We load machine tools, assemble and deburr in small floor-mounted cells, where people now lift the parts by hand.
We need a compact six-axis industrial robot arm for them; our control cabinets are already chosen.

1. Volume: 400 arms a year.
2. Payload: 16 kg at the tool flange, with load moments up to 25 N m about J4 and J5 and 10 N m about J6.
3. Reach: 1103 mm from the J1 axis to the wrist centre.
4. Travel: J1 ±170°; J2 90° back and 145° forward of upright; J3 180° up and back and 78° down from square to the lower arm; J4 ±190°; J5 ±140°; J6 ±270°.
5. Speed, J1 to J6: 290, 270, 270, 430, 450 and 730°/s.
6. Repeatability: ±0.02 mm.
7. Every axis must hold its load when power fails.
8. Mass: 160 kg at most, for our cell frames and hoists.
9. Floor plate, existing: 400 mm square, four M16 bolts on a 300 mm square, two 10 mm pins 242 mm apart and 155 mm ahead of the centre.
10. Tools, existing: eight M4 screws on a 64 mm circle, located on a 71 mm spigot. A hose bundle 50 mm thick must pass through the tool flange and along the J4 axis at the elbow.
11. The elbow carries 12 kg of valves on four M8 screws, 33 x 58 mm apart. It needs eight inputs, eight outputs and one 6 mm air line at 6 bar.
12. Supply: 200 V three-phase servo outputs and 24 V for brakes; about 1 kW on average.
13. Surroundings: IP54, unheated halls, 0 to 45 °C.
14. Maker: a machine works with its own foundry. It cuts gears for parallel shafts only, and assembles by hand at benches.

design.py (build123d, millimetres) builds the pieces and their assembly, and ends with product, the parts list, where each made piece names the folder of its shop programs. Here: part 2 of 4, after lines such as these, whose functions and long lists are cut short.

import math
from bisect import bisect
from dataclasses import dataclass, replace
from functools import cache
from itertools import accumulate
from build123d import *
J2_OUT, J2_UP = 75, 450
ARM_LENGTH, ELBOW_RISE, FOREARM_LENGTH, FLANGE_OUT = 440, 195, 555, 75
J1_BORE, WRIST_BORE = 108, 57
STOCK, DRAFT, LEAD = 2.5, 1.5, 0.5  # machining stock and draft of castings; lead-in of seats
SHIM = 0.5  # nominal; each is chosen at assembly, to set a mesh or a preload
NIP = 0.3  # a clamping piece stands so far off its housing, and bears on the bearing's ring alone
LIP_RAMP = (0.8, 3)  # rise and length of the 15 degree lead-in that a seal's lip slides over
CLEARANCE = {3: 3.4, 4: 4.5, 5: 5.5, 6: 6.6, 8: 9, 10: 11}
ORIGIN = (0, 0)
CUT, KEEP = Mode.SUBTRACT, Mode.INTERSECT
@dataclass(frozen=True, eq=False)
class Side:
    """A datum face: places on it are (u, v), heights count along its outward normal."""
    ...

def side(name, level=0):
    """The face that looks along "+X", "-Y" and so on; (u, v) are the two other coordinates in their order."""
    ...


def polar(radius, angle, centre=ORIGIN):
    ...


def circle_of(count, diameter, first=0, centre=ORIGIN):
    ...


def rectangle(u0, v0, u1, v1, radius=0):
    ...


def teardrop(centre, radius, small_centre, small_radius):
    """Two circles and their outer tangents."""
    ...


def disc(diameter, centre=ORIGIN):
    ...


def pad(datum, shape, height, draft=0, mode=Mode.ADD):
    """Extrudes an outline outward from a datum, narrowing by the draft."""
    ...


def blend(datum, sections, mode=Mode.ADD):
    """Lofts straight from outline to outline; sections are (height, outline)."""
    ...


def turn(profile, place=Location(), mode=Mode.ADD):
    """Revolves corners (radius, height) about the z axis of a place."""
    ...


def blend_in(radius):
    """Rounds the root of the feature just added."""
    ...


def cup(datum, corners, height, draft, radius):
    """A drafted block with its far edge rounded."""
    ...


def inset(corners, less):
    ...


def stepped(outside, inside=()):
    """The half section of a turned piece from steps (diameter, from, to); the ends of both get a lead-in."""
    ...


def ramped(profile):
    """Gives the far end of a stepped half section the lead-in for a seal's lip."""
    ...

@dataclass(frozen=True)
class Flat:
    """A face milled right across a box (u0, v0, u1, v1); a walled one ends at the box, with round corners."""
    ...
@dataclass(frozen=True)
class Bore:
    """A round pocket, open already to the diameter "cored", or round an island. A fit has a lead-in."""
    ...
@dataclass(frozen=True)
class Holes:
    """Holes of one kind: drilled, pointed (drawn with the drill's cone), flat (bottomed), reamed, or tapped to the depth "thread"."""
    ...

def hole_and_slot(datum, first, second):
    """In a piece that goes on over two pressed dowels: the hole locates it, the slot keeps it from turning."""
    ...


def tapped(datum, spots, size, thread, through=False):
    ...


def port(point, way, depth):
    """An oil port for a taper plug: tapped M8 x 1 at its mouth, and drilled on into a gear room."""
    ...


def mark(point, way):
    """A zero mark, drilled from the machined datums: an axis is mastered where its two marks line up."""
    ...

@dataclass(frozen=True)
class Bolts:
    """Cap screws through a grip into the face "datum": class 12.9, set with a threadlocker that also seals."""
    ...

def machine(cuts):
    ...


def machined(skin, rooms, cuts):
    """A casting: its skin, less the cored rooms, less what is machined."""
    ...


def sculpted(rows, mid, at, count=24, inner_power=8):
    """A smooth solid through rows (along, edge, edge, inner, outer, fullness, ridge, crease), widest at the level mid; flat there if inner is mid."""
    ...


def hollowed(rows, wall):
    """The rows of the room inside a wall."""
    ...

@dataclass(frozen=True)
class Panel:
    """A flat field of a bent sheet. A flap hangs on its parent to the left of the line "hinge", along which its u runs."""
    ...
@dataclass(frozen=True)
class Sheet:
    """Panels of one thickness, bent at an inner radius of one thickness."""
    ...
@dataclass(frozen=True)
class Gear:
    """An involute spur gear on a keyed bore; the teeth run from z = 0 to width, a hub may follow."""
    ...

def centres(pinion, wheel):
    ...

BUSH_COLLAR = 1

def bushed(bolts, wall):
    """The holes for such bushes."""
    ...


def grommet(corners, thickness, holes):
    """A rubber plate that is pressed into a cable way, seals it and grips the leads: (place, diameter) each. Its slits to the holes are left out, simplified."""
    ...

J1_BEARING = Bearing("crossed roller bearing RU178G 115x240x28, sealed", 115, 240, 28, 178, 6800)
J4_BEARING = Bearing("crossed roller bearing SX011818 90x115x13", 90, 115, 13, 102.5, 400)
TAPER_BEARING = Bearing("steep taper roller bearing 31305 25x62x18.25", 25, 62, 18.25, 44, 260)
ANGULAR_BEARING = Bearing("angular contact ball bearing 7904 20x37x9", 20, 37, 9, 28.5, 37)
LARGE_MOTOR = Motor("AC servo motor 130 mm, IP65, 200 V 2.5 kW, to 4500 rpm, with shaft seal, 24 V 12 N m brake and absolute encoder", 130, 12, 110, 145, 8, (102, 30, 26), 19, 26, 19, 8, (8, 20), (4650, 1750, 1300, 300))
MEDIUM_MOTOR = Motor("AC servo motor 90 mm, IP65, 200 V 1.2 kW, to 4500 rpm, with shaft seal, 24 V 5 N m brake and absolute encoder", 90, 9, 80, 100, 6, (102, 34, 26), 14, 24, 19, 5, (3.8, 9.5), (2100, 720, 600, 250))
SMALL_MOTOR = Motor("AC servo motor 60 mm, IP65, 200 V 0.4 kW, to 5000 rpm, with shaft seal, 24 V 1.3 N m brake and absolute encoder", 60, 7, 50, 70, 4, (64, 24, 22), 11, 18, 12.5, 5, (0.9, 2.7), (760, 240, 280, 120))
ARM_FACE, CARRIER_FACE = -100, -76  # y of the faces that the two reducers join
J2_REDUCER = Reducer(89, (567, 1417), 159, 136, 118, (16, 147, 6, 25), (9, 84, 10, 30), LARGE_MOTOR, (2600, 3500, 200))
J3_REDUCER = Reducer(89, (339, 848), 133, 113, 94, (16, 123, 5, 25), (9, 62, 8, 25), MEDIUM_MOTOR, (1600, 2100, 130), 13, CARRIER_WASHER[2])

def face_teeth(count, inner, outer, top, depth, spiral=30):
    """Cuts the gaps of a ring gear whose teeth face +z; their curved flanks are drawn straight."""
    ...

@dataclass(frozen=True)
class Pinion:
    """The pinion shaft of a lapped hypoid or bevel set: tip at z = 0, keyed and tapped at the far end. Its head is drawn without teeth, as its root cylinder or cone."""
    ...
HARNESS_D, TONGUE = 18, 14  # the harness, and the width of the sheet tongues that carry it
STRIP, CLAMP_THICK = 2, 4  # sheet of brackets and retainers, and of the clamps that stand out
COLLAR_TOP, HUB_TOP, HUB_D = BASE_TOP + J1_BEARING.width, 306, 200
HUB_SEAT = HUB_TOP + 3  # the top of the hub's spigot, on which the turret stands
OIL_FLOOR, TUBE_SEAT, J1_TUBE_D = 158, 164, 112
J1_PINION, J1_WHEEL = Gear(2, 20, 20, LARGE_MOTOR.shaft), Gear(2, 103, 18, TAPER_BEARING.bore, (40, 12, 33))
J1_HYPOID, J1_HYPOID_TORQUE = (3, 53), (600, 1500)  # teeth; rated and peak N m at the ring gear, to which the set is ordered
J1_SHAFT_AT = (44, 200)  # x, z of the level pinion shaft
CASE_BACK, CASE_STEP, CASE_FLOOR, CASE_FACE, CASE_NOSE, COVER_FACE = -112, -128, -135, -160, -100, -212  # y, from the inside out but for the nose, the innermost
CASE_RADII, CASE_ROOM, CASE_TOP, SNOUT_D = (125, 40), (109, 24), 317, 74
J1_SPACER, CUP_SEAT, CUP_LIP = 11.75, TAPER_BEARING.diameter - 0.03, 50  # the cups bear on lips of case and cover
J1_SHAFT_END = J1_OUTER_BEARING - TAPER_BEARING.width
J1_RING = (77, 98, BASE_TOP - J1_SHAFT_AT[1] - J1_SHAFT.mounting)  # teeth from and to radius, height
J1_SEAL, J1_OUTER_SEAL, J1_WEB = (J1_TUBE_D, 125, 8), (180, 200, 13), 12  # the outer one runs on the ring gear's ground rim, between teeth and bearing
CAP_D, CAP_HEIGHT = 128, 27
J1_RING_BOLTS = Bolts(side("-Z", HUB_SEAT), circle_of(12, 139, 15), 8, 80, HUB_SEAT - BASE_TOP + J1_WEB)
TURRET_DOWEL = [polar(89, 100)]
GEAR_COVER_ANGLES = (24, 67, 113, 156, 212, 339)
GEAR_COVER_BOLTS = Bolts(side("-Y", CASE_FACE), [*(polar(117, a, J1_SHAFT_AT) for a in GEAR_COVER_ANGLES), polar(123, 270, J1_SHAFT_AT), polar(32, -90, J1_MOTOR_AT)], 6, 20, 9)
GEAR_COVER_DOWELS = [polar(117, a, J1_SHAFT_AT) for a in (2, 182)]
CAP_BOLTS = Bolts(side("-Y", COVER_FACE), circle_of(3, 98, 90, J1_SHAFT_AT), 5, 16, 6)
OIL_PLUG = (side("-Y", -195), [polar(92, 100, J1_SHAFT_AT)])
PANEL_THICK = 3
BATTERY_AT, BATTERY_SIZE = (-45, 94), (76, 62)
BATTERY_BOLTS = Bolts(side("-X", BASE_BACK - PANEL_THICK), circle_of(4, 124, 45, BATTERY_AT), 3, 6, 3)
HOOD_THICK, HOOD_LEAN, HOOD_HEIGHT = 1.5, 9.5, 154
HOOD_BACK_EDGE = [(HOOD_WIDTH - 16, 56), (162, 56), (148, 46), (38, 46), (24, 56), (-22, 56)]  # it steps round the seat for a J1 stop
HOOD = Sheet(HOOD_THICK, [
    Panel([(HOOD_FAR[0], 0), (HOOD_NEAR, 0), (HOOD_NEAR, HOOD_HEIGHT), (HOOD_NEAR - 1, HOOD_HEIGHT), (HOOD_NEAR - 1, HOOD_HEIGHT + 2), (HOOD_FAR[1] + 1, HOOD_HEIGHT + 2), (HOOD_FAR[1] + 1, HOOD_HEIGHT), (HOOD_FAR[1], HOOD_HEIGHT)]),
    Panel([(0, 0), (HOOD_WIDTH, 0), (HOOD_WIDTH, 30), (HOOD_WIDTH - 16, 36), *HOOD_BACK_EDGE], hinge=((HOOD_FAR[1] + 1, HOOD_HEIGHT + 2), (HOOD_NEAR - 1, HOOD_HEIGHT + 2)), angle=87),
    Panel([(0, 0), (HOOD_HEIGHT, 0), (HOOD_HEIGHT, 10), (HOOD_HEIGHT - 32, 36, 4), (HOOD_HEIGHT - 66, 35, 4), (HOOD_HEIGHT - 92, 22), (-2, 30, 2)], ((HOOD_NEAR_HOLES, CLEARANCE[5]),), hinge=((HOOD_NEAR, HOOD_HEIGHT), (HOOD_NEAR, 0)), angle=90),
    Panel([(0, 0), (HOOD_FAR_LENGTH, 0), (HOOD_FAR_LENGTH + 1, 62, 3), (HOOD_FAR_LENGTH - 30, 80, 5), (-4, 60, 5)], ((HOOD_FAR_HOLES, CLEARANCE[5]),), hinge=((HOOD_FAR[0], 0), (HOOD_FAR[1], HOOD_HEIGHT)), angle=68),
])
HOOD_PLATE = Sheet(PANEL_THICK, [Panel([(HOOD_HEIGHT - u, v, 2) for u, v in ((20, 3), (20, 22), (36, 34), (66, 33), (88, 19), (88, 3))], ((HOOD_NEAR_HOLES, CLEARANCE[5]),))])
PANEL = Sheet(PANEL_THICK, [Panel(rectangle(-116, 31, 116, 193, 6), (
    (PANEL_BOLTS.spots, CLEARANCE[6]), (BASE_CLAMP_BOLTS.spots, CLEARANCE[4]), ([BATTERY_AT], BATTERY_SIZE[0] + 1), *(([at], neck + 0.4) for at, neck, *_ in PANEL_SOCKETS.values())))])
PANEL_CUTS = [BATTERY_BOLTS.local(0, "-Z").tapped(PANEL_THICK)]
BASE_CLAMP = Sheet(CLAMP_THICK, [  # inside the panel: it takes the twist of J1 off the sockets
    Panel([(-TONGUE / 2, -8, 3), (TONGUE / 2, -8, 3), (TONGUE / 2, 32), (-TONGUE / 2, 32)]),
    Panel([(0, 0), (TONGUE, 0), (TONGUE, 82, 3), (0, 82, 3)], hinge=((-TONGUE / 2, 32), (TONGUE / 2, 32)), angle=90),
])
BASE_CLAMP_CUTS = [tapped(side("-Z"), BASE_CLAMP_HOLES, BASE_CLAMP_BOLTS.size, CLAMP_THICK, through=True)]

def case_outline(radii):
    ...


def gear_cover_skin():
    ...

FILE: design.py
@cache
def gear_cover_rooms():
    face = side("-Y", CASE_FACE)
    with BuildPart() as room:
        blend(face, [(h, case_outline([r - less for r in CASE_ROOM])) for h, less in ((-10, 0), (20, 1), (46, 12))])
        turn([(0, -12), (190, -12), (190, 2), (62, 45), (57, 36), (43, 36, 4), (41, 20), (0, 20)], face.place(J1_SHAFT_AT), KEEP)
        pad(face.up(14), disc(22, OIL_PLUG[1][0]), 40, mode=CUT)
        pad(face, disc(TAPER_BEARING.diameter - 2 * STOCK, J1_SHAFT_AT), CASE_FACE - J1_SHAFT_END - STOCK)
        pad(face, disc(CUP_LIP - 2 * STOCK, J1_SHAFT_AT), 65)
    return (room.part,)


GEAR_COVER_CUTS = [
    Flat(side("+Y", CASE_FACE), (-85, 46, 173, 322)),
    *hole_and_slot(side("+Y", CASE_FACE), *GEAR_COVER_DOWELS),
    Bore(side("+Y", CASE_FACE - 20), J1_SHAFT_AT, CUP_SEAT, CASE_FACE - 20 - J1_SHAFT_END + SHIM, CUP_LIP - 2 * STOCK, over=1, fit=True),
    Bore(side("-Y", COVER_FACE), J1_SHAFT_AT, CAP_D + 12, 0, 40),
    Bore(side("-Y", COVER_FACE), J1_SHAFT_AT, CUP_LIP, J1_SHAFT_END - COVER_FACE + 1, CUP_LIP - 2 * STOCK, over=1, fit=True),
    CAP_BOLTS.tapped(),
    *GEAR_COVER_BOLTS.notched(30, (*GEAR_COVER_ANGLES, 250, -90)),  # open to the rim
    Holes(OIL_PLUG[0].up(14), OIL_PLUG[1], 18, 14, "flat"),
    replace(tapped(*OIL_PLUG, 10, 21, through=True), fine=1),
]


def make_gear_cover():
    return machined(gear_cover_skin(), gear_cover_rooms(), GEAR_COVER_CUTS)


CAP_SPIGOT, CAP_PILOT = 10, CUP_LIP / 2 - 0.03  # length, radius: the cap only shuts the bore
CAP_DOME = [(CAP_D / 2, 3), (40, 18.5), (4, CAP_HEIGHT)]  # three points of its arc
CAP_PROFILE = [(CAP_PILOT - LEAD, -CAP_SPIGOT), (CAP_PILOT, LEAD - CAP_SPIGOT), (CAP_PILOT, 0), (CAP_D / 2, 0), CAP_DOME[0], CAP_DOME[2], (0, CAP_HEIGHT), (0, 3), (20, 3), (20, -CAP_SPIGOT)]
CAP_CUTS = replace(CAP_BOLTS.local(), spots=circle_of(3, 98, 90)).passed(14)


def make_bearing_cap():
    with BuildPart() as cap:
        turn(CAP_PROFILE)
        revolve(Plane.XZ * Face(Wire([Edge.make_three_point_arc(*CAP_DOME), Edge.make_line(CAP_DOME[2], CAP_DOME[0])])), Axis.Z)
        machine(CAP_CUTS)
    return cap.part


HUB_HEIGHT, HUB_RIM, HUB_PILOT = HUB_SEAT - COLLAR_TOP, HUB_TOP - NIP - COLLAR_TOP, 160  # the rim stays clear of the turret
J1_PILOT = (J1_TUBE_D + 0.6, J1_BEARING.bore - 0.03, 3)  # bore, diameter and length of the lips that centre hub and ring gear in the bearing
HUB_PROFILE = stepped([(J1_PILOT[1], -J1_PILOT[2], 0), (170, 0, 1), (HUB_D, 1, HUB_RIM), (HUB_PILOT - 0.12, HUB_RIM, HUB_HEIGHT)],
                      [(J1_PILOT[0], -J1_PILOT[2], HUB_HEIGHT - J1_SEAL[2]), (J1_SEAL[1], HUB_HEIGHT - J1_SEAL[2], HUB_HEIGHT)])[:-2] + [(J1_PILOT[0] / 2, -J1_PILOT[2])]
HUB_CUTS = [
    Holes(side("+Z", HUB_HEIGHT), J1_RING_BOLTS.spots, CLEARANCE[8], HUB_HEIGHT),
    Holes(side("+Z", HUB_RIM), TURRET_DOWEL, 8, 13, "reamed"),
    *(tapped(Side(Plane((*polar(HUB_D / 2, a), 13), z_dir=polar(1, a))), [ORIGIN], 10, 14) for a in (172, 188)),  # for the dog of the J1 stop
    mark((0, HUB_D / 2, 6), (0, 1, 0)),
]
J1_TUBE_LENGTH = HUB_SEAT + 4 - TUBE_SEAT
J1_TUBE_PROFILE = ramped(stepped([(J1_TUBE_D, 0, J1_TUBE_LENGTH)], [(J1_BORE, 0, J1_TUBE_LENGTH)]))  # hardened and ground under the seal
J1_SPACER_PROFILE = stepped([(33, 0, J1_SPACER)], [(TAPER_BEARING.bore + 0.1, 0, J1_SPACER)])


def ring_shim(bore, diameter, bolts):
    """It lies under a ring gear and sets its backlash."""
    return Sheet(SHIM, [Panel(rectangle(*[k * diameter / 2 for k in (-1, -1, 1, 1, 1)]), (([ORIGIN], bore + 0.3), (bolts.spots, CLEARANCE[bolts.size])))])


J1_SHIM = ring_shim(J1_BEARING.bore, 170, J1_RING_BOLTS)


def turned(profile, cuts=()):
    """A turned piece about z, with what is drilled and milled in it afterwards."""
    with BuildPart() as piece:
        turn(profile)
        machine(cuts)
    return piece.part


def make_j1_hub():
    return turned(HUB_PROFILE, HUB_CUTS)


def make_j1_tube():
    return turned(J1_TUBE_PROFILE)


def make_j1_spacer():
    return turned(J1_SPACER_PROFILE)


def make_j1_shim():
    return J1_SHIM.folded()


def make_j1_pinion():
    return J1_PINION.cut()


def make_j1_wheel():
    return J1_WHEEL.cut()


def make_j1_ring_gear():
    """z = 0 is the bearing's underside; it hangs there on its shim, teeth down."""
    (inner, outer, height), (bore, pilot, lip), (rise, ramp) = J1_RING, J1_PILOT, LIP_RAMP
    bolts, rim, land = replace(J1_RING_BOLTS.local(), grip=J1_WEB), J1_OUTER_SEAL[0] / 2, J1_OUTER_SEAL[2] + 3
    with BuildPart() as ring:
        turn([(bore / 2, -lip), (pilot / 2 - LEAD, -lip), (pilot / 2, LEAD - lip), (pilot / 2, SHIM), (85, SHIM), (rim - rise, 1), (rim, 1 + ramp), (rim, land), (outer, land + 4), (outer, height), (inner, height), (inner, bolts.grip), (bore / 2, bolts.grip)])
        face_teeth(J1_HYPOID[1], inner, outer, height, 5)
        machine(bolts.passed())
    return ring.part


def make_hood():
    return HOOD.folded()


def make_edge_trim():
    """A rubber channel on the hood's back edge, in the frame of the hood's top."""
    band = lambda ahead, behind: [(u, v + behind) for u, v in HOOD_BACK_EDGE[:-1]] + [(-16, 56 + behind), (-16, 56 - ahead)] + [(u, v - ahead) for u, v in HOOD_BACK_EDGE[-2::-1]]
    with BuildPart() as trim:
        pad(side("+Z", -1.5), band(7, 1.5), HOOD_THICK + 3)
        pad(side("+Z", 0.15), band(8, 0), HOOD_THICK - 0.3, mode=CUT)
    return trim.part


def make_hood_plate():
    return HOOD_PLATE.folded()


def make_panel():
    with BuildPart() as panel:
        add(PANEL.folded())
        machine(PANEL_CUTS)
    return panel.part


def make_base_clamp():
    return machined(BASE_CLAMP.folded(), (), BASE_CLAMP_CUTS)


def make_battery_case():
    """A screw-lid case for four cells, flange on z = 0."""
    diameter, depth = BATTERY_SIZE
    with BuildPart() as case:
        pad(side("+Z"), rectangle(-51, -51, 51, 51, 7), BATTERY_BOLTS.grip)
        turn(stepped([(diameter, -depth, 12)]))
        machine([Holes(side("+Z", 3), circle_of(4, 124, 45), CLEARANCE[BATTERY_BOLTS.size], 3)])
    return case.part


# ================================================================ Turret and J2
J2_AT = (J2_OUT, J2_UP)
TURRET_FOOT, TURRET_TOP, TURRET_SEAM, TURRET_PAD = 326, 541, -38, -97
COWL_END, COWL_WALL, COWL_DRAFT = 118, 3, 2  # the J2 motor cover
COWL_FRONT, COWL_BACK = 188, -36
COWL_PLAN = [(COWL_BACK, 347, 60), (COWL_FRONT, 320, 28), (COWL_FRONT, TURRET_TOP, 85), (COWL_BACK, TURRET_TOP, 60)]
COWL_NOTCH = (50, 392, 62)  # the harness's way: to x, z and y
J2_CARRIER_BOLTS = J2_REDUCER.carrier_bolts(side("+Y", CARRIER_FACE + 2), J2_AT)
J2_MOTOR_BOLTS = LARGE_MOTOR.bolts(side("+Y", J2_REDUCER.motor_face), J2_AT, 25)
TURRET_TOP_BOLTS = Bolts(Side(Plane(Pos(0, TURRET_SEAM, TURRET_TOP + 1) * Rot(DRAFT, 0, 0))), [(52, -18), (84, -18)], 6, 10, 0)
EYE_SEAT, EYE_AT = side("+Z", TURRET_TOP - 1.5), (107, -60)  # for a lifting eye DIN 580 M10, which is taken out for work
HARNESS_WAY = [(-54, -34, 20), (54, -34, 20), (54, 54, 50), (-54, 54, 50)]
J1_LEADS = {"harness": ((-14, 16), HARNESS_D), "J2 power": ((10, 26), 10), "J2 encoder": ((10, 8), 6)}  # their places in the J1 tube
TURRET_GROMMET, TURRET_GROMMET_AT = grommet(HARNESS_WAY, 8, J1_LEADS.values()), 317
TURRET_CLAMP_BOLTS = Bolts(side("-Y", TURRET_PAD), [(-12, 345), (50, 345)], 6, 14, CLAMP_THICK)


def cowl_side(x, z, way):
    """The inside of the J2 motor cover's front (1) or back (-1) wall, where a screw holds it."""
    lean = math.radians(COWL_DRAFT)
    return Side(Plane((x - way * COWL_WALL, TURRET_SEAM + 0.5, z), (-way * math.sin(lean), math.cos(lean), 0), (way * math.cos(lean), math.sin(lean), 0)))


COWL_BOLTS = [Bolts(cowl_side(*at), [(22, 0)], 6, 14, COWL_WALL + BUSH_COLLAR) for at in ((COWL_FRONT, 366, 1), (COWL_BACK, 470, -1))]


@cache
def turret_skin():
    drum, boss = side("-Y", TURRET_SEAM), 96
    with BuildPart() as turret:
        turn([(0, HUB_TOP - STOCK), (HUB_D / 2, HUB_TOP - STOCK), (HUB_D / 2, TURRET_FOOT, 4), (0, TURRET_FOOT + 9)])
        round_face = rectangle(J2_OUT - boss, J2_UP - boss, J2_OUT + boss, J2_UP + boss - 8, boss - 5)
        pad(drum, COWL_PLAN, 14, 3)
        blend(drum, [(14, inset(COWL_PLAN, 1)), (32, round_face)])
        pad(drum, disc(174, J2_AT), TURRET_SEAM - CARRIER_FACE + STOCK, 3)
        pad(TURRET_TOP_BOLTS.datum.flipped(), [(22, -38, 3), (118, -38, 3), (128, 2), (12, 2)], 30)  # pad for the lifting eye
        pad(drum.flipped(), rectangle(0, J2_UP, 140, TURRET_TOP + 5), 5, mode=CUT)
        add(cup(drum, [(-32, 315, 8), (88, 315, 8), (160, 335, 8), (150, 400, 8), (-24, 420, 20)], 31, 4, 5))  # pedestal
        pad(drum, rectangle(-24, 318, 64, 359, 4), TURRET_SEAM - TURRET_PAD + STOCK, DRAFT)  # pad for the harness clamp
        pad(drum, [(92, 326, 5), (146, 334), (148, 322, 4), (172, 324, 4), (172, 352, 2), (182, 366, 4), (160, 392, 4), (140, 374), (92, 356, 5)], 57, DRAFT)  # lug of the J2 stop, ahead
        add(cup(drum, [(-20, 320), (-20, 378), (-88, 370, 6), (-98, 364, 6), (-98, 342, 6), (-70, 320, 6)], 26, DRAFT, 4))  # rear lug
        pad(drum, [(-40, 362.6, 3), (-13, 379.5, 3), (4, 354), (-22, 338, 3)], 57, DRAFT)  # lug of the J2 stop, behind
        pad(drum, rectangle(58, 324.5, 83.5, 338.5, 2), 54, DRAFT)  # step beside the clamp's pad
        for bolts in COWL_BOLTS:
            pad(bolts.datum.flipped(), [(-6, -7), (30, -7, 4), (30, 7, 4), (-6, 7)], 13)
    return turret.part


@cache
def turret_rooms():
    """The pocket round the motor's seat, and the harness's way."""
    with BuildPart() as room:
        pad(side("+Y", -58), inset(COWL_PLAN, 17), 20.5)
        pad(side("+Y", -60), rectangle(J2_OUT - 68, J2_UP - 68, J2_OUT + 68, J2_UP + 68, 12), J2_REDUCER.motor_face + 60 + STOCK, mode=CUT)
        pad(side("+Y", EYE_AT[1]), rectangle(EYE_AT[0] - 10, TURRET_TOP - 30, EYE_AT[0] + 10, TURRET_TOP), 10, mode=CUT)  # boss under the eye
        pad(side("+Y", -90), disc(38, J2_AT), 45)
        pad(side("+Y", -58), disc(LARGE_MOTOR.pilot - 2 * STOCK, J2_AT), 15)
    with BuildPart() as way:
        pad(side("+Z", HUB_TOP - 10), disc(J1_BORE + 10), 20)
        pad(side("+Z", HUB_TOP), HARNESS_WAY, 36)
    return room.part, way.part

TURRET_CUTS = [
    Flat(side("-Z", HUB_TOP), (-102, -102, 102, 102)),
    Bore(side("-Z", HUB_TOP), ORIGIN, HUB_PILOT, HUB_SEAT - HUB_TOP, J1_BORE + 8, over=1, fit=True),
    Holes(side("-Z", HUB_TOP), TURRET_DOWEL, 8, 13, "reamed"),
    J1_RING_BOLTS.tapped(),
    TURRET_TOP_BOLTS.tapped(),
    tapped(EYE_SEAT, [EYE_AT], 10, 20),
    tapped(Side(Plane((-77, -50, 371), z_dir=(-0.117, -0.026, 1))), [ORIGIN], 8, 12),  # for a user's bracket on the rear lug
    Bore(side("-Y", CARRIER_FACE), J2_AT, 180, 0, 110),
    Bore(side("-Y", CARRIER_FACE), J2_AT, J2_REDUCER.carrier_d, 2, 36, fit=True),
    *J2_CARRIER_BOLTS.passed(),
    Flat(side("-Y", EYE_AT[1] + 15), (EYE_AT[0] - 23, EYE_SEAT.point().Z, EYE_AT[0] + 23, TURRET_TOP + 34), 34, walled=True),  # its wall is the eye's seat
    Flat(TURRET_CLAMP_BOLTS.datum, (-34, 310, 74, 368), walled=True),
    TURRET_CLAMP_BOLTS.tapped(),
    Flat(J2_MOTOR_BOLTS.datum, (J2_OUT - 72, J2_UP - 72, J2_OUT + 72, J2_UP + 72), TURRET_SEAM - J2_REDUCER.motor_face + 1, walled=True),
    Bore(J2_MOTOR_BOLTS.datum, J2_AT, LARGE_MOTOR.pilot, J2_REDUCER.motor_face - CARRIER_FACE - J2_REDUCER.wall, 36, fit=True),
    J2_MOTOR_BOLTS.tapped(),
    *(bolts.tapped(13) for bolts in COWL_BOLTS),
    mark((J2_OUT - 85.2, -73, J2_UP), (-1, 0, 0)),
]


def make_turret():
    return machined(turret_skin(), turret_rooms(), TURRET_CUTS)


def make_turret_grommet():
    return TURRET_GROMMET.folded()


@cache
def j2_cover_form():
    """Outside, and what the core forms: inside and notch."""
    rim, height = side("+Y", TURRET_SEAM + 0.5), COWL_END - TURRET_SEAM
    outside = cup(rim, COWL_PLAN, height, COWL_DRAFT, 24)
    x, z, y = COWL_NOTCH
    with BuildPart() as inside:
        pad(rim, rectangle(-70, 300, x, z, 6), y - TURRET_SEAM, COWL_DRAFT)
        add(outside, mode=KEEP)
        add(cup(rim, inset(COWL_PLAN, COWL_WALL), height - COWL_WALL, COWL_DRAFT, 24 - COWL_WALL))
    return outside, inside.part


J2_COVER_CUTS = [bushed(bolts, COWL_WALL) for bolts in COWL_BOLTS]


def make_j2_cover():
    outside, inside = j2_cover_form()
    return machined(outside, [inside], J2_COVER_CUTS)


TONGUE_OUT = 58
TURRET_CLAMP = Sheet(CLAMP_THICK, [  # u across the turret, v up, standing on its pad
    Panel([(-20, 338, 6), (8, 338), (8, 328), (30, 328), (30, 338), (58, 338, 6), (58, 352, 6), (-20, 352, 6)], ((TURRET_CLAMP_BOLTS.spots, CLEARANCE[6]),)),
    Panel([(0, 0), (22, 0), (22, TONGUE_OUT, 3), (44, TONGUE_OUT, 2), (44, TONGUE_OUT + TONGUE, 2), (0, TONGUE_OUT + TONGUE, 4)], hinge=((30, 328), (8, 328)), angle=90),
])
TURRET_CLAMP_PLACE = TURRET_CLAMP_BOLTS.datum.place()
TURRET_TIES = [TURRET_CLAMP_PLACE * TURRET_CLAMP.frame(1) * Location(Plane((u, TONGUE_OUT + TONGUE / 2, CLAMP_THICK + HARNESS_D / 2), (0, 1, 0), (1, 0, 0))) for u in (28, 38)]


def make_turret_clamp():
    return TURRET_CLAMP.folded()


# ================================================================ Lower arm
ARM_PLANE = Plane((0, 0, 0), (0, 0, 1), (0, -1, 0))  # along z; across is -x, outward is -y
ARM_BACK, ARM_WIDEST, ARM_WALL = -ARM_FACE + 2, 118, 7  # -y of its flat inner side and of its widest line
J3_AT = (0, ARM_LENGTH)
HUB_RADII = (86, 69)
# z, front, back, outside, fullness, ridge, crease (x and y as they are, without their signs turned)
ARM_LINES = [
    (-86, 5, -5, -126, 2.2, 0, 0), (-83, 23, -23, -140, 2.2, 0, 0), (-74, 44, -44, -157, 2.2, 0, 0.02), (-58, 63, -64, -173, 2.2, -2, 0.08), (-32, 79, -80, -186, 2.3, -10, 0.18),
    (0, 85, -87, -192, 2.3, -22, 0.28), (40, 75, -94, -192, 2.3, -36, 0.35), (80, 47, -100, -190, 2.4, -47, 0.4), (120, 22, -105, -187, 2.5, -55, 0.42), (160, 6, -108, -185, 2.6, -61, 0.44),
    (200, -2, -109, -184, 2.7, -64, 0.44), (240, -3, -108, -183, 2.7, -64, 0.44), (280, 3, -104, -182, 2.7, -62, 0.44), (320, 14, -98, -181, 2.7, -58, 0.42), (360, 32, -87, -180, 2.7, -50, 0.42),
    (400, 56, -77, -178, 2.6, -38, 0.38), (440, 69, -69, -176, 2.5, -20, 0.3), (466, 64, -64, -171, 2.4, -10, 0.2), (487, 51, -51, -161, 2.4, -4, 0.1), (500, 34, -34, -151, 2.5, 0, 0), (507, 17, -17, -137, 2.3, 0, 0), (509, 5, -5, -125, 2.2, 0, 0)]
ARM_ROWS = [(z, -front, -back, ARM_BACK, -outside, power, -ridge, crease) for z, front, back, outside, power, ridge, crease in ARM_LINES]
UPPER_RECESS, LOWER_RECESS = (76, -160), ([(-34, -42, 4), (-16, -70, 24), (34, -68, 40), (50, -48, 3), (16, -31, 30)], -152)
CORE_HOLES, CORE_PLUG = [(-50, 165), (-48, 290)], (40, 8)
STOP_PEG = ((-62, 112), -84)  # its place, and the y of its end
J3_LUG = [(*polar(radius, angle, J3_AT), 3) for radius, angle in ((76, -104), (92, -104), (122, -116), (122, -124), (106, -126), (76, -120))], -72  # its outline, and the y of its end
BRACKET_PITCH, BRACKET_Y, BRACKET_TURN = 60, -171, 32
BRACKET_SEATS = [Side(Plane(Pos(x, BRACKET_Y, z) * Rot(0, 0, BRACKET_TURN) * Rot(0, lean - 90, 0))) for x, z, lean in ((-96, 145, -7), (-88, 315, 11))]
BRACKET_BOLTS = [Bolts(seat, [(-BRACKET_PITCH / 2, 0), (BRACKET_PITCH / 2, 0)], 6, 12, STRIP) for seat in BRACKET_SEATS]
ARM_PORTS = [port((-84, -140, 0), (-0.95, -0.24, -0.18), 22), port((-66, -140, ARM_LENGTH), (-0.95, -0.26, 0.18), 16)]  # up to fill, down to drain, as J2 swings
J2_CASE_BOLTS = J2_REDUCER.case_bolts(side("+Y", ARM_FACE))
J3_CASE_BOLTS = J3_REDUCER.case_bolts(side("+Y", ARM_FACE), J3_AT)


@cache
def lower_arm_skin():
    inner, rise = side("+Y", -ARM_WIDEST), ARM_WIDEST + ARM_FACE + STOCK
    with BuildPart() as arm:
        add(sculpted(ARM_ROWS, ARM_WIDEST, ARM_PLANE, 36, 3))
        for centre, radius in zip((ORIGIN, J3_AT), HUB_RADII):
            pad(inner, disc(2 * radius - 3, centre), rise, DRAFT)
        for centre in CORE_HOLES:
            pad(inner, disc(CORE_PLUG[0] + 16, centre), rise, 5)
            blend_in(4)
        pad(inner, disc(30, STOP_PEG[0]), ARM_WIDEST + STOP_PEG[1] + STOCK, 3)  # the J2 stop's peg
        blend_in(6)
        pad(inner, J3_LUG[0], ARM_WIDEST + J3_LUG[1], DRAFT)  # the J3 stop: two pads of the elbow meet it
        blend_in(2)
        pad(side("-Y", UPPER_RECESS[1]), disc(UPPER_RECESS[0] - 6, J3_AT), 25, -12, CUT)
        blend(side("-Y", LOWER_RECESS[1]), [(0, LOWER_RECESS[0]), (45, [(1.1 * u, -52 + 1.25 * (v + 52), r) for u, v, r in LOWER_RECESS[0]])], CUT)
        for bolts in BRACKET_BOLTS:
            for u, _ in bolts.spots:
                blend(bolts.datum.flipped(), [(0, rectangle(u - 8, -8, u + 8, 8, 7.5)), (24, rectangle(u - 14, -16, u + 14, 49, 13))])
                blend_in(4)
    return arm.part


@cache
def lower_arm_rooms():
    """The hollow of the arm, and the oil rooms behind the two reducers."""
    inside = sculpted(hollowed(ARM_ROWS[3:-3], ARM_WALL), ARM_WIDEST, ARM_PLANE, 24, 3)
    hubs, rooms = ((ORIGIN, J2_REDUCER), (J3_AT, J3_REDUCER)), []
    with BuildPart() as hollow:
        add(inside)
        for centre, reducer in hubs:
            pad(side("-Y", -90), disc(reducer.diameter + 8, centre), 120, mode=CUT)
        pad(side("-Y", -90), rectangle(-120, -100, 120, 30), 120, mode=CUT)
        pad(side("-Y", -90), rectangle(-120, ARM_LENGTH - 30, 120, ARM_LENGTH + 100), 120, mode=CUT)
        for bolts in BRACKET_BOLTS:
            for spot in bolts.spots:
                pad(bolts.datum.flipped(), disc(16, spot), 19, mode=CUT)
        for centre in CORE_HOLES:
            pad(side("-Y", -90), disc(CORE_PLUG[0] - 2 * STOCK, centre), 25)
    for (centre, reducer), floor, recess in zip(hubs, (LOWER_RECESS[1], UPPER_RECESS[1]), (rectangle(-70, -80, 70, -20), disc(UPPER_RECESS[0] + 2 * ARM_WALL, J3_AT))):
        with BuildPart() as room:
            add(inside)
            pad(side("-Y", -90), disc(reducer.spigot - 2 * STOCK - 1, centre), 120, mode=KEEP)
            pad(side("-Y", -90), disc(reducer.spigot - 2 * STOCK, centre), reducer.sunk + 13)
            pad(side("-Y", floor + ARM_WALL), recess, 50, mode=CUT)
        rooms.append(room.part)
    return hollow.part, *rooms


LOWER_ARM_CUTS = [
    *(Bore(side("+Y", ARM_FACE), centre, 2 * radius + 6, 0, 2 * radius - 50) for centre, radius in zip((ORIGIN, J3_AT), HUB_RADII)),
    *(Bore(side("+Y", ARM_FACE), centre, reducer.spigot, reducer.sunk + 1, reducer.spigot - 2 * STOCK, over=1, fit=True) for centre, reducer in ((ORIGIN, J2_REDUCER), (J3_AT, J3_REDUCER))),
    *(Bore(side("+Y", ARM_FACE), centre, CORE_PLUG[0] + 20, 0, 30) for centre in CORE_HOLES),
    *(Bore(side("+Y", ARM_FACE), centre, CORE_PLUG[0], CORE_PLUG[1], CORE_PLUG[0] - 2 * STOCK, over=1, fit=True) for centre in CORE_HOLES),
    Bore(side("+Y", STOP_PEG[1]), STOP_PEG[0], 34, 0, over=J3_LUG[1] - STOP_PEG[1] + STOCK + 1),  # the sprue stood on it
    J2_CASE_BOLTS.tapped(),
    J3_CASE_BOLTS.tapped(),
    *(bolts.tapped() for bolts in BRACKET_BOLTS),
    *ARM_PORTS,
    *(mark((1.8 - radius, -104, z), (-1, 0, 0)) for (_, z), radius in zip((ORIGIN, J3_AT), HUB_RADII)),
]


def make_lower_arm():
    return machined(lower_arm_skin(), lower_arm_rooms(), LOWER_ARM_CUTS)


def make_core_plug():
    diameter, depth = CORE_PLUG
    with BuildPart() as plug:
        turn([(0, -depth), (diameter / 2 + 0.045, -depth, 1.5), (diameter / 2 + 0.045, -LEAD), (diameter / 2 - 1.2, -LEAD), (diameter / 2 - 1.2, 1.2 - depth), (0, 1.2 - depth)])
    return plug.part


# The harness bracket is a hat: its crown carries the ties and a tab with two holes for a user's cable.
CROWN, LEG, FOOTING = 28, 16, 15
TAB_OUT = TONGUE / 2 + 7
BRACKET_FOOT_HOLE = (BRACKET_PITCH - CROWN) / 2 - 3 * STRIP
ARM_BRACKET = Sheet(STRIP, [
    Panel([(-CROWN / 2, -TONGUE / 2), (-7, -TONGUE / 2), (-7, -TAB_OUT), (7, -TAB_OUT), (7, -TONGUE / 2), (CROWN / 2, -TONGUE / 2), (CROWN / 2, TONGUE / 2), (-CROWN / 2, TONGUE / 2)]),
    Panel(rectangle(0, 0, TONGUE, LEG), hinge=((CROWN / 2, TONGUE / 2), (CROWN / 2, -TONGUE / 2)), angle=-90),
    Panel(rectangle(0, 0, TONGUE, LEG), hinge=((-CROWN / 2, -TONGUE / 2), (-CROWN / 2, TONGUE / 2)), angle=-90),
    *(Panel([(0, 0), (TONGUE, 0), (TONGUE, FOOTING + 2, 3), (0, FOOTING + 2, 3)], (([(TONGUE / 2, BRACKET_FOOT_HOLE)], CLEARANCE[6]),), k, ((0, LEG), (TONGUE, LEG)), 90) for k in (1, 2)),
    Panel([(0, 0), (14, 0), (14, 1), (22, 1, 2), (22, 20, 2), (-8, 20, 2), (-8, 1, 2), (0, 1)], (([(-1, 12), (15, 12)], 5.5),), 0, ((7, -TAB_OUT), (-7, -TAB_OUT)), -90),
])
BRACKET_PLACES = [seat.place(ORIGIN, LEG + 3 * STRIP) for seat in BRACKET_SEATS]
ARM_TIES = [place * Location(Plane((u, 0, STRIP + HARNESS_D / 2), (0, 1, 0), (1, 0, 0))) for place in BRACKET_PLACES for u in (-10.5, 10.5)]


def make_arm_bracket():
    return ARM_BRACKET.folded()


# ================================================================ Elbow housing, J3 and J4
J4_AT = (0, ELBOW_RISE)  # y, z
DRUM_BACK, DRUM_FRONT, DRUM_RADIUS, DRUM_TOP = -20, 104, 92, 291
NECK_SIDE, BARREL_D, BARREL_END, BULGE_FACE, CLAMP_PAD = -68, 146, 52, 118, -80  # y, but for the diameter
BULKHEAD_SEAT, BULKHEAD_D, BULKHEAD_THICK, J4_ROOM_D = 20, 160, 8, 142
J4_BEARING_FRONT, J4_SHOULDER = DRUM_FRONT + 2, (106, 7)  # the bearing stands proud, and centres the seal ring; bore and thickness
J4_BEARING_AT = J4_BEARING_FRONT - J4_BEARING.width
SEAL_RING_D, SEAL_RING_AT, SEAL_RING_LENGTH, J4_SEAL = 146, DRUM_FRONT + NIP, 19 - NIP, (100, 120, 8)
J4_TUBE_BORE, J4_TUBE_D, J4_TUBE_FLANGE, LINER_D = 70, 74, 4, WRIST_BORE + 2  # the leads of J5 and J6 lie between guard tube and liner
J4_TAIL_SEAL, V_RING = (J4_TUBE_D, 86, 6), (69, 7)
WRIST_PINION = Gear(1, 24, 15, SMALL_MOTOR.shaft)  # on the J4 and J5 motors
J4_WHEEL, J4_HYPOID = Gear(1, 120, 10, ANGULAR_BEARING.bore, (31, 9, 28)), (4, 49)
J4_SHAFT_AT = (46, ELBOW_RISE - 34)  # x, z
J4_MOTOR_AT = polar(centres(WRIST_PINION, J4_WHEEL), -70.5, J4_SHAFT_AT)
DRIVE_FLOOR, DRIVE_FACE, DRIVE_END, DRIVE_NOSE, DRIVE_SNOUT = 128, 146, 164, 72, 46  # y, but for the snout's diameter
DRIVE_CROWN = [(119, 131, 8), (119, 191, 8), (76, 234, 8), (16, 234, 8), (-27, 191, 8), (-27, 131, 8)]
DRIVE_PLAN = [(36, 66, 8), (80, 66, 10), (112, 92, 10), *DRIVE_CROWN]
DRIVE_FOOT = [(39, 61, 6), (102, 61, 6), (112, 90, 10), *DRIVE_CROWN]  # a square motor's seat, 16 proud of the cover's corner
DRIVE_ROOM = (64, 17)
J4_SHAFT_TIP, J4_INNER_BEARING = 39, DRIVE_NOSE + 3  # y
J4_SPACER = DRIVE_FLOOR - J4_INNER_BEARING - 2 * ANGULAR_BEARING.width
J4_WHEEL_AT = DRIVE_FLOOR + J4_WHEEL.length  # its outer face
J4_SHAFT = Pinion((22, 19), (25, 27, J4_INNER_BEARING - J4_SHAFT_TIP), ANGULAR_BEARING.bore, J4_WHEEL_AT - J4_SHAFT_TIP - 1, (J4_WHEEL_AT - J4_SHAFT_TIP - 10, 14), 8)
JOURNAL_START, JOURNAL_END, J4_WEB = 126, J4_BEARING_AT - 3, 11
J4_RING = (52, 66, J4_BEARING_AT - J4_SHAFT_AT[0] - J4_SHAFT.mounting)

J3_CARRIER_BOLTS = J3_REDUCER.carrier_bolts(side("+Y", CARRIER_FACE + 2))
J3_MOTOR_BOLTS = MEDIUM_MOTOR.bolts(side("+Y", J3_REDUCER.motor_face), ORIGIN, 20)
J3_COVER_BOLTS = Bolts(side("+Y", BARREL_END), [polar(66, a) for a in (160, 200, 270)], 4, 12, COWL_WALL + BUSH_COLLAR)
SEAL_RING_BOLTS = Bolts(side("-X", SEAL_RING_AT), circle_of(8, 131, 22.5, J4_AT), 4, 25, SEAL_RING_AT - J4_BEARING_AT + J4_SHOULDER[1])
BULKHEAD_BOLTS = Bolts(side("-X", BULKHEAD_SEAT), circle_of(6, 151, 10, J4_AT), 5, 16, BULKHEAD_THICK)
BACK_PLATE_BOLTS = Bolts(side("-X", DRUM_BACK), [polar(86, a, J4_AT) for a in (0, 52, 128, 180, 245, 295)], 5, 12, PANEL_THICK)
J4_RING_BOLTS = Bolts(side("-X", JOURNAL_END), circle_of(12, 82, 15), 4, 25, J4_WEB + J4_TUBE_FLANGE)  # in the forearm's frame
DRIVE_BOLTS = Bolts(side("+Y", BULGE_FACE), [(8, 141), (8, 190), (80, 190), (84, 143)], 6, 20, 9)
J4_MOTOR_BOLTS = SMALL_MOTOR.bolts(side("-Y", BULGE_FACE), J4_MOTOR_AT, 12)
J4_RETAINER_BOLTS = Bolts(side("+Y", DRIVE_FLOOR), circle_of(6, 52, 20, J4_SHAFT_AT), 4, 12, CLAMP_THICK)
DRIVE_COVER_BOLTS = Bolts(side("+Y", DRIVE_FACE), [(-21, 134), (-21, 188), (19, 228), (73, 228), (113, 188), (112, 133), (96, 88), (46, 74)], 4, 14, 5)
ELBOW_CLAMP_BOLTS = Bolts(side("-Y", CLAMP_PAD), [(83, 108), (83, 84)], 6, 14, CLAMP_THICK)
J4_PORT, DRIVE_PORT = port((56, 85, 245.5), (0, 0.4, 0.92), 15), port((20, (DRIVE_FLOOR + DRIVE_FACE) / 2, 82.5), (-0.72, 0, -0.7), 21)
SPARE_HOLES = [(85, 11), (85, -21)]
ELBOW_WAY, LEAD_D = rectangle(-7, -30, 11, 30, 6), 5  # from the motor bay up into the drum; a lead of J5 or J6
ELBOW_LEADS = [((2, y), d) for y, d in ((-23, 6), (-14, LEAD_D), (-6, LEAD_D), (2, LEAD_D), (10, LEAD_D), (20, 6))]  # tool cable, J5 and J6, air hose
ELBOW_GROMMET, ELBOW_GROMMET_AT = grommet(ELBOW_WAY, 6, ELBOW_LEADS), 101
TOOL_SOCKETS = {"Tool socket": ((-48, ELBOW_RISE + 38), 18, 24, 20), "Air outlet": ((48, ELBOW_RISE + 38), 13, 18, 20)}


@cache
def elbow_skin():
    near, far = side("-Y"), side("+Y")
    neck = [(-14, 20), (42, -58), (97, -32, 20), (103, 60, 10), (95, 170), (-14, 170)]
    saddle = lambda top, front: [(DRUM_BACK - STOCK, 240), (front + 18, 240), (front, top, 3), (DRUM_BACK - STOCK, top)]
    with BuildPart() as elbow:
        add(cup(near, neck, -NECK_SIDE, DRAFT, 5))
        pad(side("+X", -30), [(NECK_SIDE, 68), (-46, 180), (-80, 180), (-80, 68)], 150, mode=CUT)
        turn([(0, DRUM_BACK - STOCK), (DRUM_RADIUS, DRUM_BACK - STOCK), (DRUM_RADIUS + 1, 48, 110), (77, DRUM_FRONT + STOCK), (0, DRUM_FRONT + STOCK)], side("+X").place(J4_AT))
        fillet([edge for edge in elbow.edges(Select.NEW) if edge.center().Y < -1], 7)
        for half in (near, far):  # the equipment pad
            blend(half, [(0, saddle(DRUM_TOP + STOCK, 57)), (38, saddle(DRUM_TOP + STOCK - 0.8, 52)), (70, saddle(246, 44))])
        add(cup(near, [(-48, 20, 5), (-48, 79, 5), (-8, 80, 5), (-8, 20, 5)], 2 - NECK_SIDE, DRAFT, 3))
        add(cup(near, rectangle(-26, 60, -6, 87, 3), -NECK_SIDE - 12, DRAFT, 2))  # step on the rear lug
        add(cup(near, disc(BARREL_D + 2), 4 - NECK_SIDE, DRAFT, 3))
        pad(near, disc(128), STOCK - CARRIER_FACE, DRAFT)
        pad(side("-Y", -50), rectangle(72, 69, 94, 119, 10), -50 - CLAMP_PAD + STOCK, DRAFT)
        blend_in(4)
        add(cup(side("-Y", -50), rectangle(72, -34, 96, 24, 11), -50 - CLAMP_PAD, DRAFT, 2))  # this pad and the clamp's meet the J3 stop
        pad(far, disc(BARREL_D + 2), BARREL_END + STOCK, DRAFT)
        pad(far, [(-14, 20), (34, 20), (34, 170), (-14, 170)], BARREL_END + STOCK, DRAFT)
        blend_in(6)
        pad(far, [(62, 10), (82, 10), (100, 46, 3), (56, 46)], BARREL_END + STOCK, DRAFT)  # lip ahead of the motor cover
        blend(far, [(0, [(-17, 125, 6), (98, 125, 6), (98, 245, 12), (66, 283, 12), (-17, 283, 6)]), (BULGE_FACE + STOCK, [(-13, 129, 6), (95, 129, 6), (95, 204, 12), (70, 230, 12), (-13, 230, 6)])])
        blend_in(6)
        for half in (near, far):  # web from the neck to the drum's back
            pad(half, [(-12, 76), (-4, 76), (-4, 128), (-21, 128)], 53, DRAFT)
    return elbow.part


@cache
def elbow_rooms():
    """The drum's dry and oil rooms, and the motor bays with the harness's ways."""
    axis, bore, back = side("+X").place(J4_AT), J4_SHOULDER[0] / 2, J4_BEARING_AT - J4_SHOULDER[1] - STOCK
    with BuildPart() as bays:
        pad(side("+Y", -46), [(40, 30), (130, 46.5), (130, 126), (40, 126)], 110)
        turn([(0, 0), (77, 0), (77, 140), (0, 140)], axis, CUT)
        pad(side("+Y", 20), rectangle(37, 58, 130, 125), 100)
        turn([(0, 0), (77, 0), (77, 140), (0, 140)], axis, CUT)
        pad(side("+Y", J3_REDUCER.motor_face + STOCK), disc(122), 120)
        pad(side("+Y", -60), disc(MEDIUM_MOTOR.pilot - 2 * STOCK), 20)
        pad(side("+Y", -90), disc(30), 40)
        pad(side("+Z", 30), rectangle(-6, -46, 50, 44, 8), 68)
        pad(side("+Z", 30), ELBOW_WAY, 100)
    with BuildPart() as drum:
        turn([(0, DRUM_BACK - 10), (BULKHEAD_D / 2 - STOCK, DRUM_BACK - 10), (BULKHEAD_D / 2 - STOCK, BULKHEAD_SEAT - STOCK), (J4_ROOM_D / 2, BULKHEAD_SEAT - STOCK), (J4_ROOM_D / 2, back), (bore, back), (bore, DRUM_FRONT + 10), (0, DRUM_FRONT + 10)], axis)
        pad(side("+X", 36), [(0, 140), (98, 140, 8), (98, 228, 8), (0, 262)], 40)
        pad(side("+X", -5), [(40, 140), (98, 140, 8), (98, 228, 8), (40, 250)], 20)
        pad(side("+Y", 60), disc(DRIVE_SNOUT - 2 * STOCK, J4_SHAFT_AT), 70)
    with BuildPart() as crescent:
        turn([(60, 36), (85, 36, 5), (83, 56), (76, 76), (60, 76)], axis)
        pad(side("+X"), [(-100, 140), (0, 140), (0, 300), (-100, 300)], 120, mode=KEEP)
    return bays.part, drum.part, crescent.part


ELBOW_CUTS = [
    Bore(side("-Y", CARRIER_FACE), ORIGIN, 132, 0, 88),
    Bore(side("-Y", CARRIER_FACE), ORIGIN, J3_REDUCER.carrier_d, 2, 28, fit=True),
    Holes(J3_CARRIER_BOLTS.datum.flipped(), J3_CARRIER_BOLTS.spots, CLEARANCE[J3_CARRIER_BOLTS.size], J3_CARRIER_BOLTS.grip + 1),
    Holes(side("-Y", CARRIER_FACE), J3_MOTOR_BOLTS.spots, 10, 2, "flat"),
    J3_MOTOR_BOLTS.tapped_from_behind(J3_REDUCER.motor_face - CARRIER_FACE),
    Flat(ELBOW_CLAMP_BOLTS.datum, (68, 65, 98, 122), walled=True),
    ELBOW_CLAMP_BOLTS.tapped(),
    tapped(side("-Y", CLAMP_PAD), SPARE_HOLES, 8, 12),
    Flat(side("+Y", BULGE_FACE), (-20, 125, 100, 235)),
    Bore(side("+Y", BULGE_FACE), J4_SHAFT_AT, DRIVE_SNOUT, BULGE_FACE - DRIVE_NOSE + 2, DRIVE_SNOUT - 2 * STOCK, over=1, fit=True),
    DRIVE_BOLTS.tapped(),
    Flat(side("+Y", BARREL_END), (-84, -84, 110, 54), walled=True),
    J3_COVER_BOLTS.tapped(),
    Bore(J3_MOTOR_BOLTS.datum, ORIGIN, 121, 0, 70),
    Bore(J3_MOTOR_BOLTS.datum, ORIGIN, MEDIUM_MOTOR.pilot, J3_REDUCER.motor_face - CARRIER_FACE - J3_REDUCER.wall, 28, over=1, fit=True),
    Bore(side("+X", DRUM_FRONT), J4_AT, 164, 0, 104),
    Bore(side("+X", DRUM_FRONT), J4_AT, J4_BEARING.diameter, DRUM_FRONT - J4_BEARING_AT, 104, over=1, fit=True),
    Holes(side("+X", DRUM_FRONT), SEAL_RING_BOLTS.spots, CLEARANCE[4], SEAL_RING_BOLTS.grip + STOCK),
    Flat(side("-X", DRUM_BACK), (-104, 92, 104, 304), walled=True),
    Bore(side("-X", DRUM_BACK), J4_AT, BULKHEAD_D, BULKHEAD_SEAT - DRUM_BACK, 138, over=1, fit=True),
    Bore(side("-X", J4_BEARING_AT - J4_SHOULDER[1]), J4_AT, J4_ROOM_D - 1, 0, 104),
    BULKHEAD_BOLTS.tapped(),
    BACK_PLATE_BOLTS.tapped(),
    Flat(side("+Z", DRUM_TOP), (-25, -45, 60, 45)),
    tapped(side("+Z", DRUM_TOP), [(x, y) for x in (-6, 27) for y in (-29, 29)], 8, 11),  # for 12 kg of equipment
    J4_PORT,
    mark((-72.4, -62, 0), (-1, 0, 0)),
    mark((98, 0, 274.3), (0, 0, 1)),
]


def make_elbow():
    return machined(elbow_skin(), elbow_rooms(), ELBOW_CUTS)


def make_elbow_grommet():
    return ELBOW_GROMMET.folded()


J3_COVER_END, J3_COVER_PLAN = 142, [(-52, -52, 9), (52, -52, 9), (99, 52, 7), (-52, 52, 9)]


@cache
def j3_cover_form():
    rim, height = side("+Y", BARREL_END), J3_COVER_END - BARREL_END
    with BuildPart() as outside:
        add(cup(rim, J3_COVER_PLAN, height, DRAFT, 6))
        with BuildPart(mode=Mode.PRIVATE) as flange:
            pad(rim, disc(BARREL_D - 1), COWL_WALL, 3)
            pad(rim, rectangle(-90, -90, 90, 48), COWL_WALL, 3, KEEP)
        add(flange.part)
    with BuildPart() as inside:
        add(cup(rim, inset(J3_COVER_PLAN, COWL_WALL), height - COWL_WALL, DRAFT, 6 - COWL_WALL))
    return outside.part, inside.part


J3_COVER_CUTS = [bushed(J3_COVER_BOLTS, COWL_WALL)]


def make_j3_cover():
    outside, inside = j3_cover_form()
    return machined(outside, [inside], J3_COVER_CUTS)


def drive_room(less=0):
    return teardrop(J4_SHAFT_AT, DRIVE_ROOM[0] - less, J4_MOTOR_AT, DRIVE_ROOM[1] - less)


@cache
def drive_housing_skin():
    with BuildPart() as housing:
        pad(side("+Y", DRIVE_FLOOR), DRIVE_PLAN, DRIVE_FACE - DRIVE_FLOOR + STOCK, DRAFT)
        pad(side("-Y", DRIVE_FLOOR), DRIVE_FOOT, DRIVE_FLOOR - BULGE_FACE + STOCK, DRAFT)
        pad(side("-Y", BULGE_FACE), disc(DRIVE_SNOUT + 2 * STOCK + 2, J4_SHAFT_AT), BULGE_FACE - DRIVE_NOSE + STOCK, DRAFT)
    return housing.part


@cache
def drive_housing_rooms():
    with BuildPart() as room:
        pad(side("+Y", DRIVE_FLOOR), drive_room(), 30)
        pad(side("+Y", DRIVE_FLOOR - 1), disc(72, J4_SHAFT_AT), 1 + STOCK, mode=CUT)
        pad(side("+Y", DRIVE_NOSE - 10), disc(28, J4_SHAFT_AT), 80)
    return (room.part,)


DRIVE_HOUSING_CUTS = [
    Flat(side("+Y", DRIVE_FACE), (-30, 57, 122, 237)),
    Bore(side("+Y", DRIVE_FLOOR), J4_SHAFT_AT, 76, 0, 26),
    Bore(side("+Y", DRIVE_FLOOR), J4_SHAFT_AT, 32, DRIVE_FLOOR - DRIVE_NOSE + STOCK + 1, 28, over=1),
    Bore(side("+Y", DRIVE_FLOOR), J4_SHAFT_AT, ANGULAR_BEARING.diameter, DRIVE_FLOOR - J4_INNER_BEARING, 32, over=1, fit=True),
    *DRIVE_BOLTS.passed(4),
    J4_RETAINER_BOLTS.tapped(DRIVE_FLOOR - BULGE_FACE),
    DRIVE_COVER_BOLTS.tapped(),
    Bore(side("-Y", DRIVE_NOSE), J4_SHAFT_AT, 60, 0, 26),
    Bore(side("-Y", DRIVE_NOSE), J4_SHAFT_AT, 90, BULGE_FACE - DRIVE_NOSE, island=DRIVE_SNOUT - 0.03, fit=True),
    Bore(side("-Y", BULGE_FACE), J4_SHAFT_AT, 240, 0, 86, island=80),
    Bore(side("-Y", BULGE_FACE), J4_MOTOR_AT, SMALL_MOTOR.pilot, 3.5, over=1, fit=True),
    Bore(side("-Y", BULGE_FACE), J4_MOTOR_AT, 28, DRIVE_FLOOR - BULGE_FACE + 1, over=0),
    J4_MOTOR_BOLTS.tapped(),
    DRIVE_PORT,
]


def make_drive_housing():
    return machined(drive_housing_skin(), drive_housing_rooms(), DRIVE_HOUSING_CUTS)

@cache
def drive_cover_skin():
    face = side("+Y", DRIVE_FACE)
    shrunk = lambda part: [(J4_SHAFT_AT[0] + (u - J4_SHAFT_AT[0]) * part, 150 + (v - 150) * part, r) for u, v, r in DRIVE_PLAN]
    with BuildPart() as cover:
        blend(face, [(-STOCK, DRIVE_PLAN), (8, shrunk(0.995)), (DRIVE_END - DRIVE_FACE, shrunk(0.86))])
    return cover.part


@cache
def drive_cover_rooms():
    with BuildPart() as room:
        blend(side("+Y", DRIVE_FACE), [(-8, drive_room()), (4, drive_room(0.5)), (DRIVE_END - DRIVE_FACE - 4, drive_room(5))])
    return (room.part,)


DRIVE_COVER_CUTS = [Flat(side("-Y", DRIVE_FACE), (-30, 57, 122, 237)), *DRIVE_COVER_BOLTS.passed(13)]


def make_drive_cover():
    return machined(drive_cover_skin(), drive_cover_rooms(), DRIVE_COVER_CUTS)


def centred(bolts, centre, level, way):
    """A bolt circle in the frame of the turned piece that it holds."""
    return replace(bolts.local(level, way), spots=[(u - centre[0], v - centre[1]) for u, v in bolts.spots])


SEAL_RING_STEPS = J4_BEARING_FRONT - SEAL_RING_AT, SEAL_RING_LENGTH - J4_SEAL[2]
SEAL_RING_PROFILE = stepped([(SEAL_RING_D, 0, SEAL_RING_LENGTH - 6), (SEAL_RING_D - 10, SEAL_RING_LENGTH - 6, SEAL_RING_LENGTH)],
                            [(J4_BEARING.diameter + 0.05, 0, SEAL_RING_STEPS[0]), (J4_SHOULDER[0], *SEAL_RING_STEPS), (J4_SEAL[1], SEAL_RING_STEPS[1], SEAL_RING_LENGTH)])
SEAL_RING_CUTS = [centred(SEAL_RING_BOLTS, J4_AT, 0, "-Z").tapped()]
BULKHEAD_PROFILE = stepped([(BULKHEAD_D - 0.1, 0, BULKHEAD_THICK)], [(J4_TUBE_D + 3, 0, BULKHEAD_THICK - J4_TAIL_SEAL[2]), (J4_TAIL_SEAL[1], BULKHEAD_THICK - J4_TAIL_SEAL[2], BULKHEAD_THICK)])
BULKHEAD_CUTS = centred(BULKHEAD_BOLTS, J4_AT, BULKHEAD_THICK, "-Z").passed()
J4_TUBE_LENGTH = JOURNAL_END - J4_WEB - BULKHEAD_SEAT + BULKHEAD_THICK
J4_TUBE_LANDS = [(J4_BEARING.bore - 0.15, 0, J4_TUBE_FLANGE), (J4_TUBE_D, J4_TUBE_FLANGE, J4_TUBE_LENGTH)]  # ground, and hardened under the seal
J4_TUBE_PROFILE = ramped(stepped(J4_TUBE_LANDS, [(J4_TUBE_BORE, 0, J4_TUBE_LENGTH)]))
J4_TUBE_CUTS = [Holes(side("-Z"), J4_RING_BOLTS.spots, CLEARANCE[4], J4_TUBE_FLANGE)]
J4_SHIM = ring_shim(J4_TUBE_BORE, J4_BEARING.bore - 0.3, J4_RING_BOLTS)  # on the journal's end, paired with the one on the bearing
J4_TRACK_PROFILE = stepped([(J4_SEAL[0], 0, JOURNAL_START - J4_BEARING_FRONT)], [(J4_BEARING.bore + 0.05, 0, JOURNAL_START - J4_BEARING_FRONT)])  # the seal runs on it


def spacer_pair(length):
    """Outer and inner spacer between two angular bearings, faced together."""
    return stepped([(ANGULAR_BEARING.diameter - 0.1, 0, length)], [(32, 0, length)]), stepped([(25, 0, length)], [(ANGULAR_BEARING.bore + 0.1, 0, length)])


J4_SPACER_PROFILE, J4_INNER_SPACER_PROFILE = spacer_pair(J4_SPACER)
J4_RETAINER = Sheet(CLAMP_THICK, [Panel(rectangle(-32, -32, 32, 32, 32), (([ORIGIN], 32), (centred(J4_RETAINER_BOLTS, J4_SHAFT_AT, 0, "+Z").spots, CLEARANCE[4])))])
BACK_PLATE = Sheet(PANEL_THICK, [Panel(
    [(-40, DRUM_TOP - 1, 3), (-DRUM_RADIUS + 1, ELBOW_RISE + 42, 70), (-DRUM_RADIUS + 1, ELBOW_RISE - DRUM_RADIUS + 1, DRUM_RADIUS - 1), (DRUM_RADIUS - 1, ELBOW_RISE - DRUM_RADIUS + 1, DRUM_RADIUS - 1), (DRUM_RADIUS - 1, ELBOW_RISE + 42, 70), (40, DRUM_TOP - 1, 3)],
    ((BACK_PLATE_BOLTS.spots, CLEARANCE[5]), ([J4_AT], LINER_D + 2), *(([at], neck + 0.4) for at, neck, *_ in TOOL_SOCKETS.values())))])
ELBOW_CLAMP = Sheet(CLAMP_THICK, [  # u forward, v up, standing on its pad
    Panel([(76, 77, 2), (104, 77), (104, 37), (118, 37), (118, 99, 2), (90, 99), (90, 115, 2), (76, 115, 2)], ((ELBOW_CLAMP_BOLTS.spots, CLEARANCE[6]),)),
    Panel([(0, 0), (TONGUE, 0), (TONGUE, 2.5), (5, 2.5), (5, 5), (6, 5), (6, 14), (-4, 14), (-4, 36), (2, 36), (2, 54, 1), (-6, 54, 1), (-6, 44, 2), (-16, 44, 2), (-16, 54, 1), (-24, 54, 1), (-24, 36), (-4 - TONGUE, 36), (-4 - TONGUE, 2, 2), (0, 2)], hinge=((118, 37), (104, 37)), angle=-90),
    Panel([(0, 0), (9, 0), (9, 4), (33, 4, 5), (33, 18, 5), (18, 18), (14, 22, 1), (-62, 22, 1), (-62, 14, 1), (28, 14, 2), (28, 10, 2), (0, 10)], parent=1, hinge=((6, 14), (6, 5)), angle=90),  # hook and prong for a user's cable
])
ELBOW_CLAMP_PLACE = ELBOW_CLAMP_BOLTS.datum.place()
ELBOW_TIES = [ELBOW_CLAMP_PLACE * ELBOW_CLAMP.frame(1) * Location(Plane((-4 - TONGUE / 2, v, -HARNESS_D / 2), (1, 0, 0), (0, 1, 0))) for v in (18, 30)]


def make_seal_ring():
    return turned(SEAL_RING_PROFILE, SEAL_RING_CUTS)


def make_bulkhead():
    return turned(BULKHEAD_PROFILE, BULKHEAD_CUTS)


def make_j4_tube():
    return turned(J4_TUBE_PROFILE, J4_TUBE_CUTS)


def make_j4_spacer():
    return turned(J4_SPACER_PROFILE)


def make_j4_inner_spacer():
    return turned(J4_INNER_SPACER_PROFILE)


def make_j4_track():
    return turned(J4_TRACK_PROFILE)


def make_j4_shim():
    return J4_SHIM.folded()


def make_j4_wheel():
    return J4_WHEEL.cut()


def make_wrist_pinion():
    return WRIST_PINION.cut()


def make_j4_retainer():
    return J4_RETAINER.folded()


def make_back_plate():
    return BACK_PLATE.folded()


def make_elbow_clamp():
    return ELBOW_CLAMP.folded()


def make_j4_ring_gear():
    """z = 0 is the back of the bearing, whose inner ring it clamps through a shim; the forearm's journal centres it, and it the guard tube."""
    inner, outer, height = J4_RING
    sunk, pilot = J4_BEARING_AT - JOURNAL_END, J4_BEARING.bore / 2
    web, land = sunk + J4_WEB, J4_SEAL[0] / 2
    with BuildPart() as ring:
        turn([(J4_TUBE_BORE / 2, sunk + SHIM), (pilot, sunk + SHIM), (pilot, SHIM), (land, SHIM), (land, 13), (outer, 13), (outer, height), (inner, height), (inner - 5, web + 2), (pilot, web + 2), (pilot, web), (J4_TUBE_BORE / 2, web)])
        face_teeth(J4_HYPOID[1], inner, outer, height, 4)
        machine([Holes(side("+Z", web), J4_RING_BOLTS.spots, CLEARANCE[4], J4_WEB)])
    return ring.part


# ================================================================ Forearm (x from the J3 axis, along the J4 line)
FORE_PLANE = Plane((0, 0, 0), (1, 0, 0), (0, -1, 0))  # along x; across is z, outward is -y
FORE_SEAM, FORE_ROOT, FORE_MOUTH, COVER_END, WRIST_JOINT = 95, JOURNAL_START + 1, 258, 327, 340  # the seam's -y; the others are x
FORE_WALL, COVER_WALL, COVER_GAP = 6, 4.5, 1.4  # a foam strip fills the gap at the cover's front end
LINER_LENGTH, LINER_SEAT = FORE_MOUTH - DRUM_BACK + PANEL_THICK, 10  # the liner turns with the forearm, and keeps a user's hoses off the robot's own leads
LEAD_RADIUS, LEAD_ANGLES = (LINER_D + J4_TUBE_BORE) / 4, [180 + 14.5 * k for k in (-1.5, -0.5, 0.5, 1.5)]
FORE_WINDOW, FORE_WINDOW_AT, LEAD_OUT = rectangle(141, -19, 165, 19, 8), -41, 156  # its y; the x at which the leads leave the bore
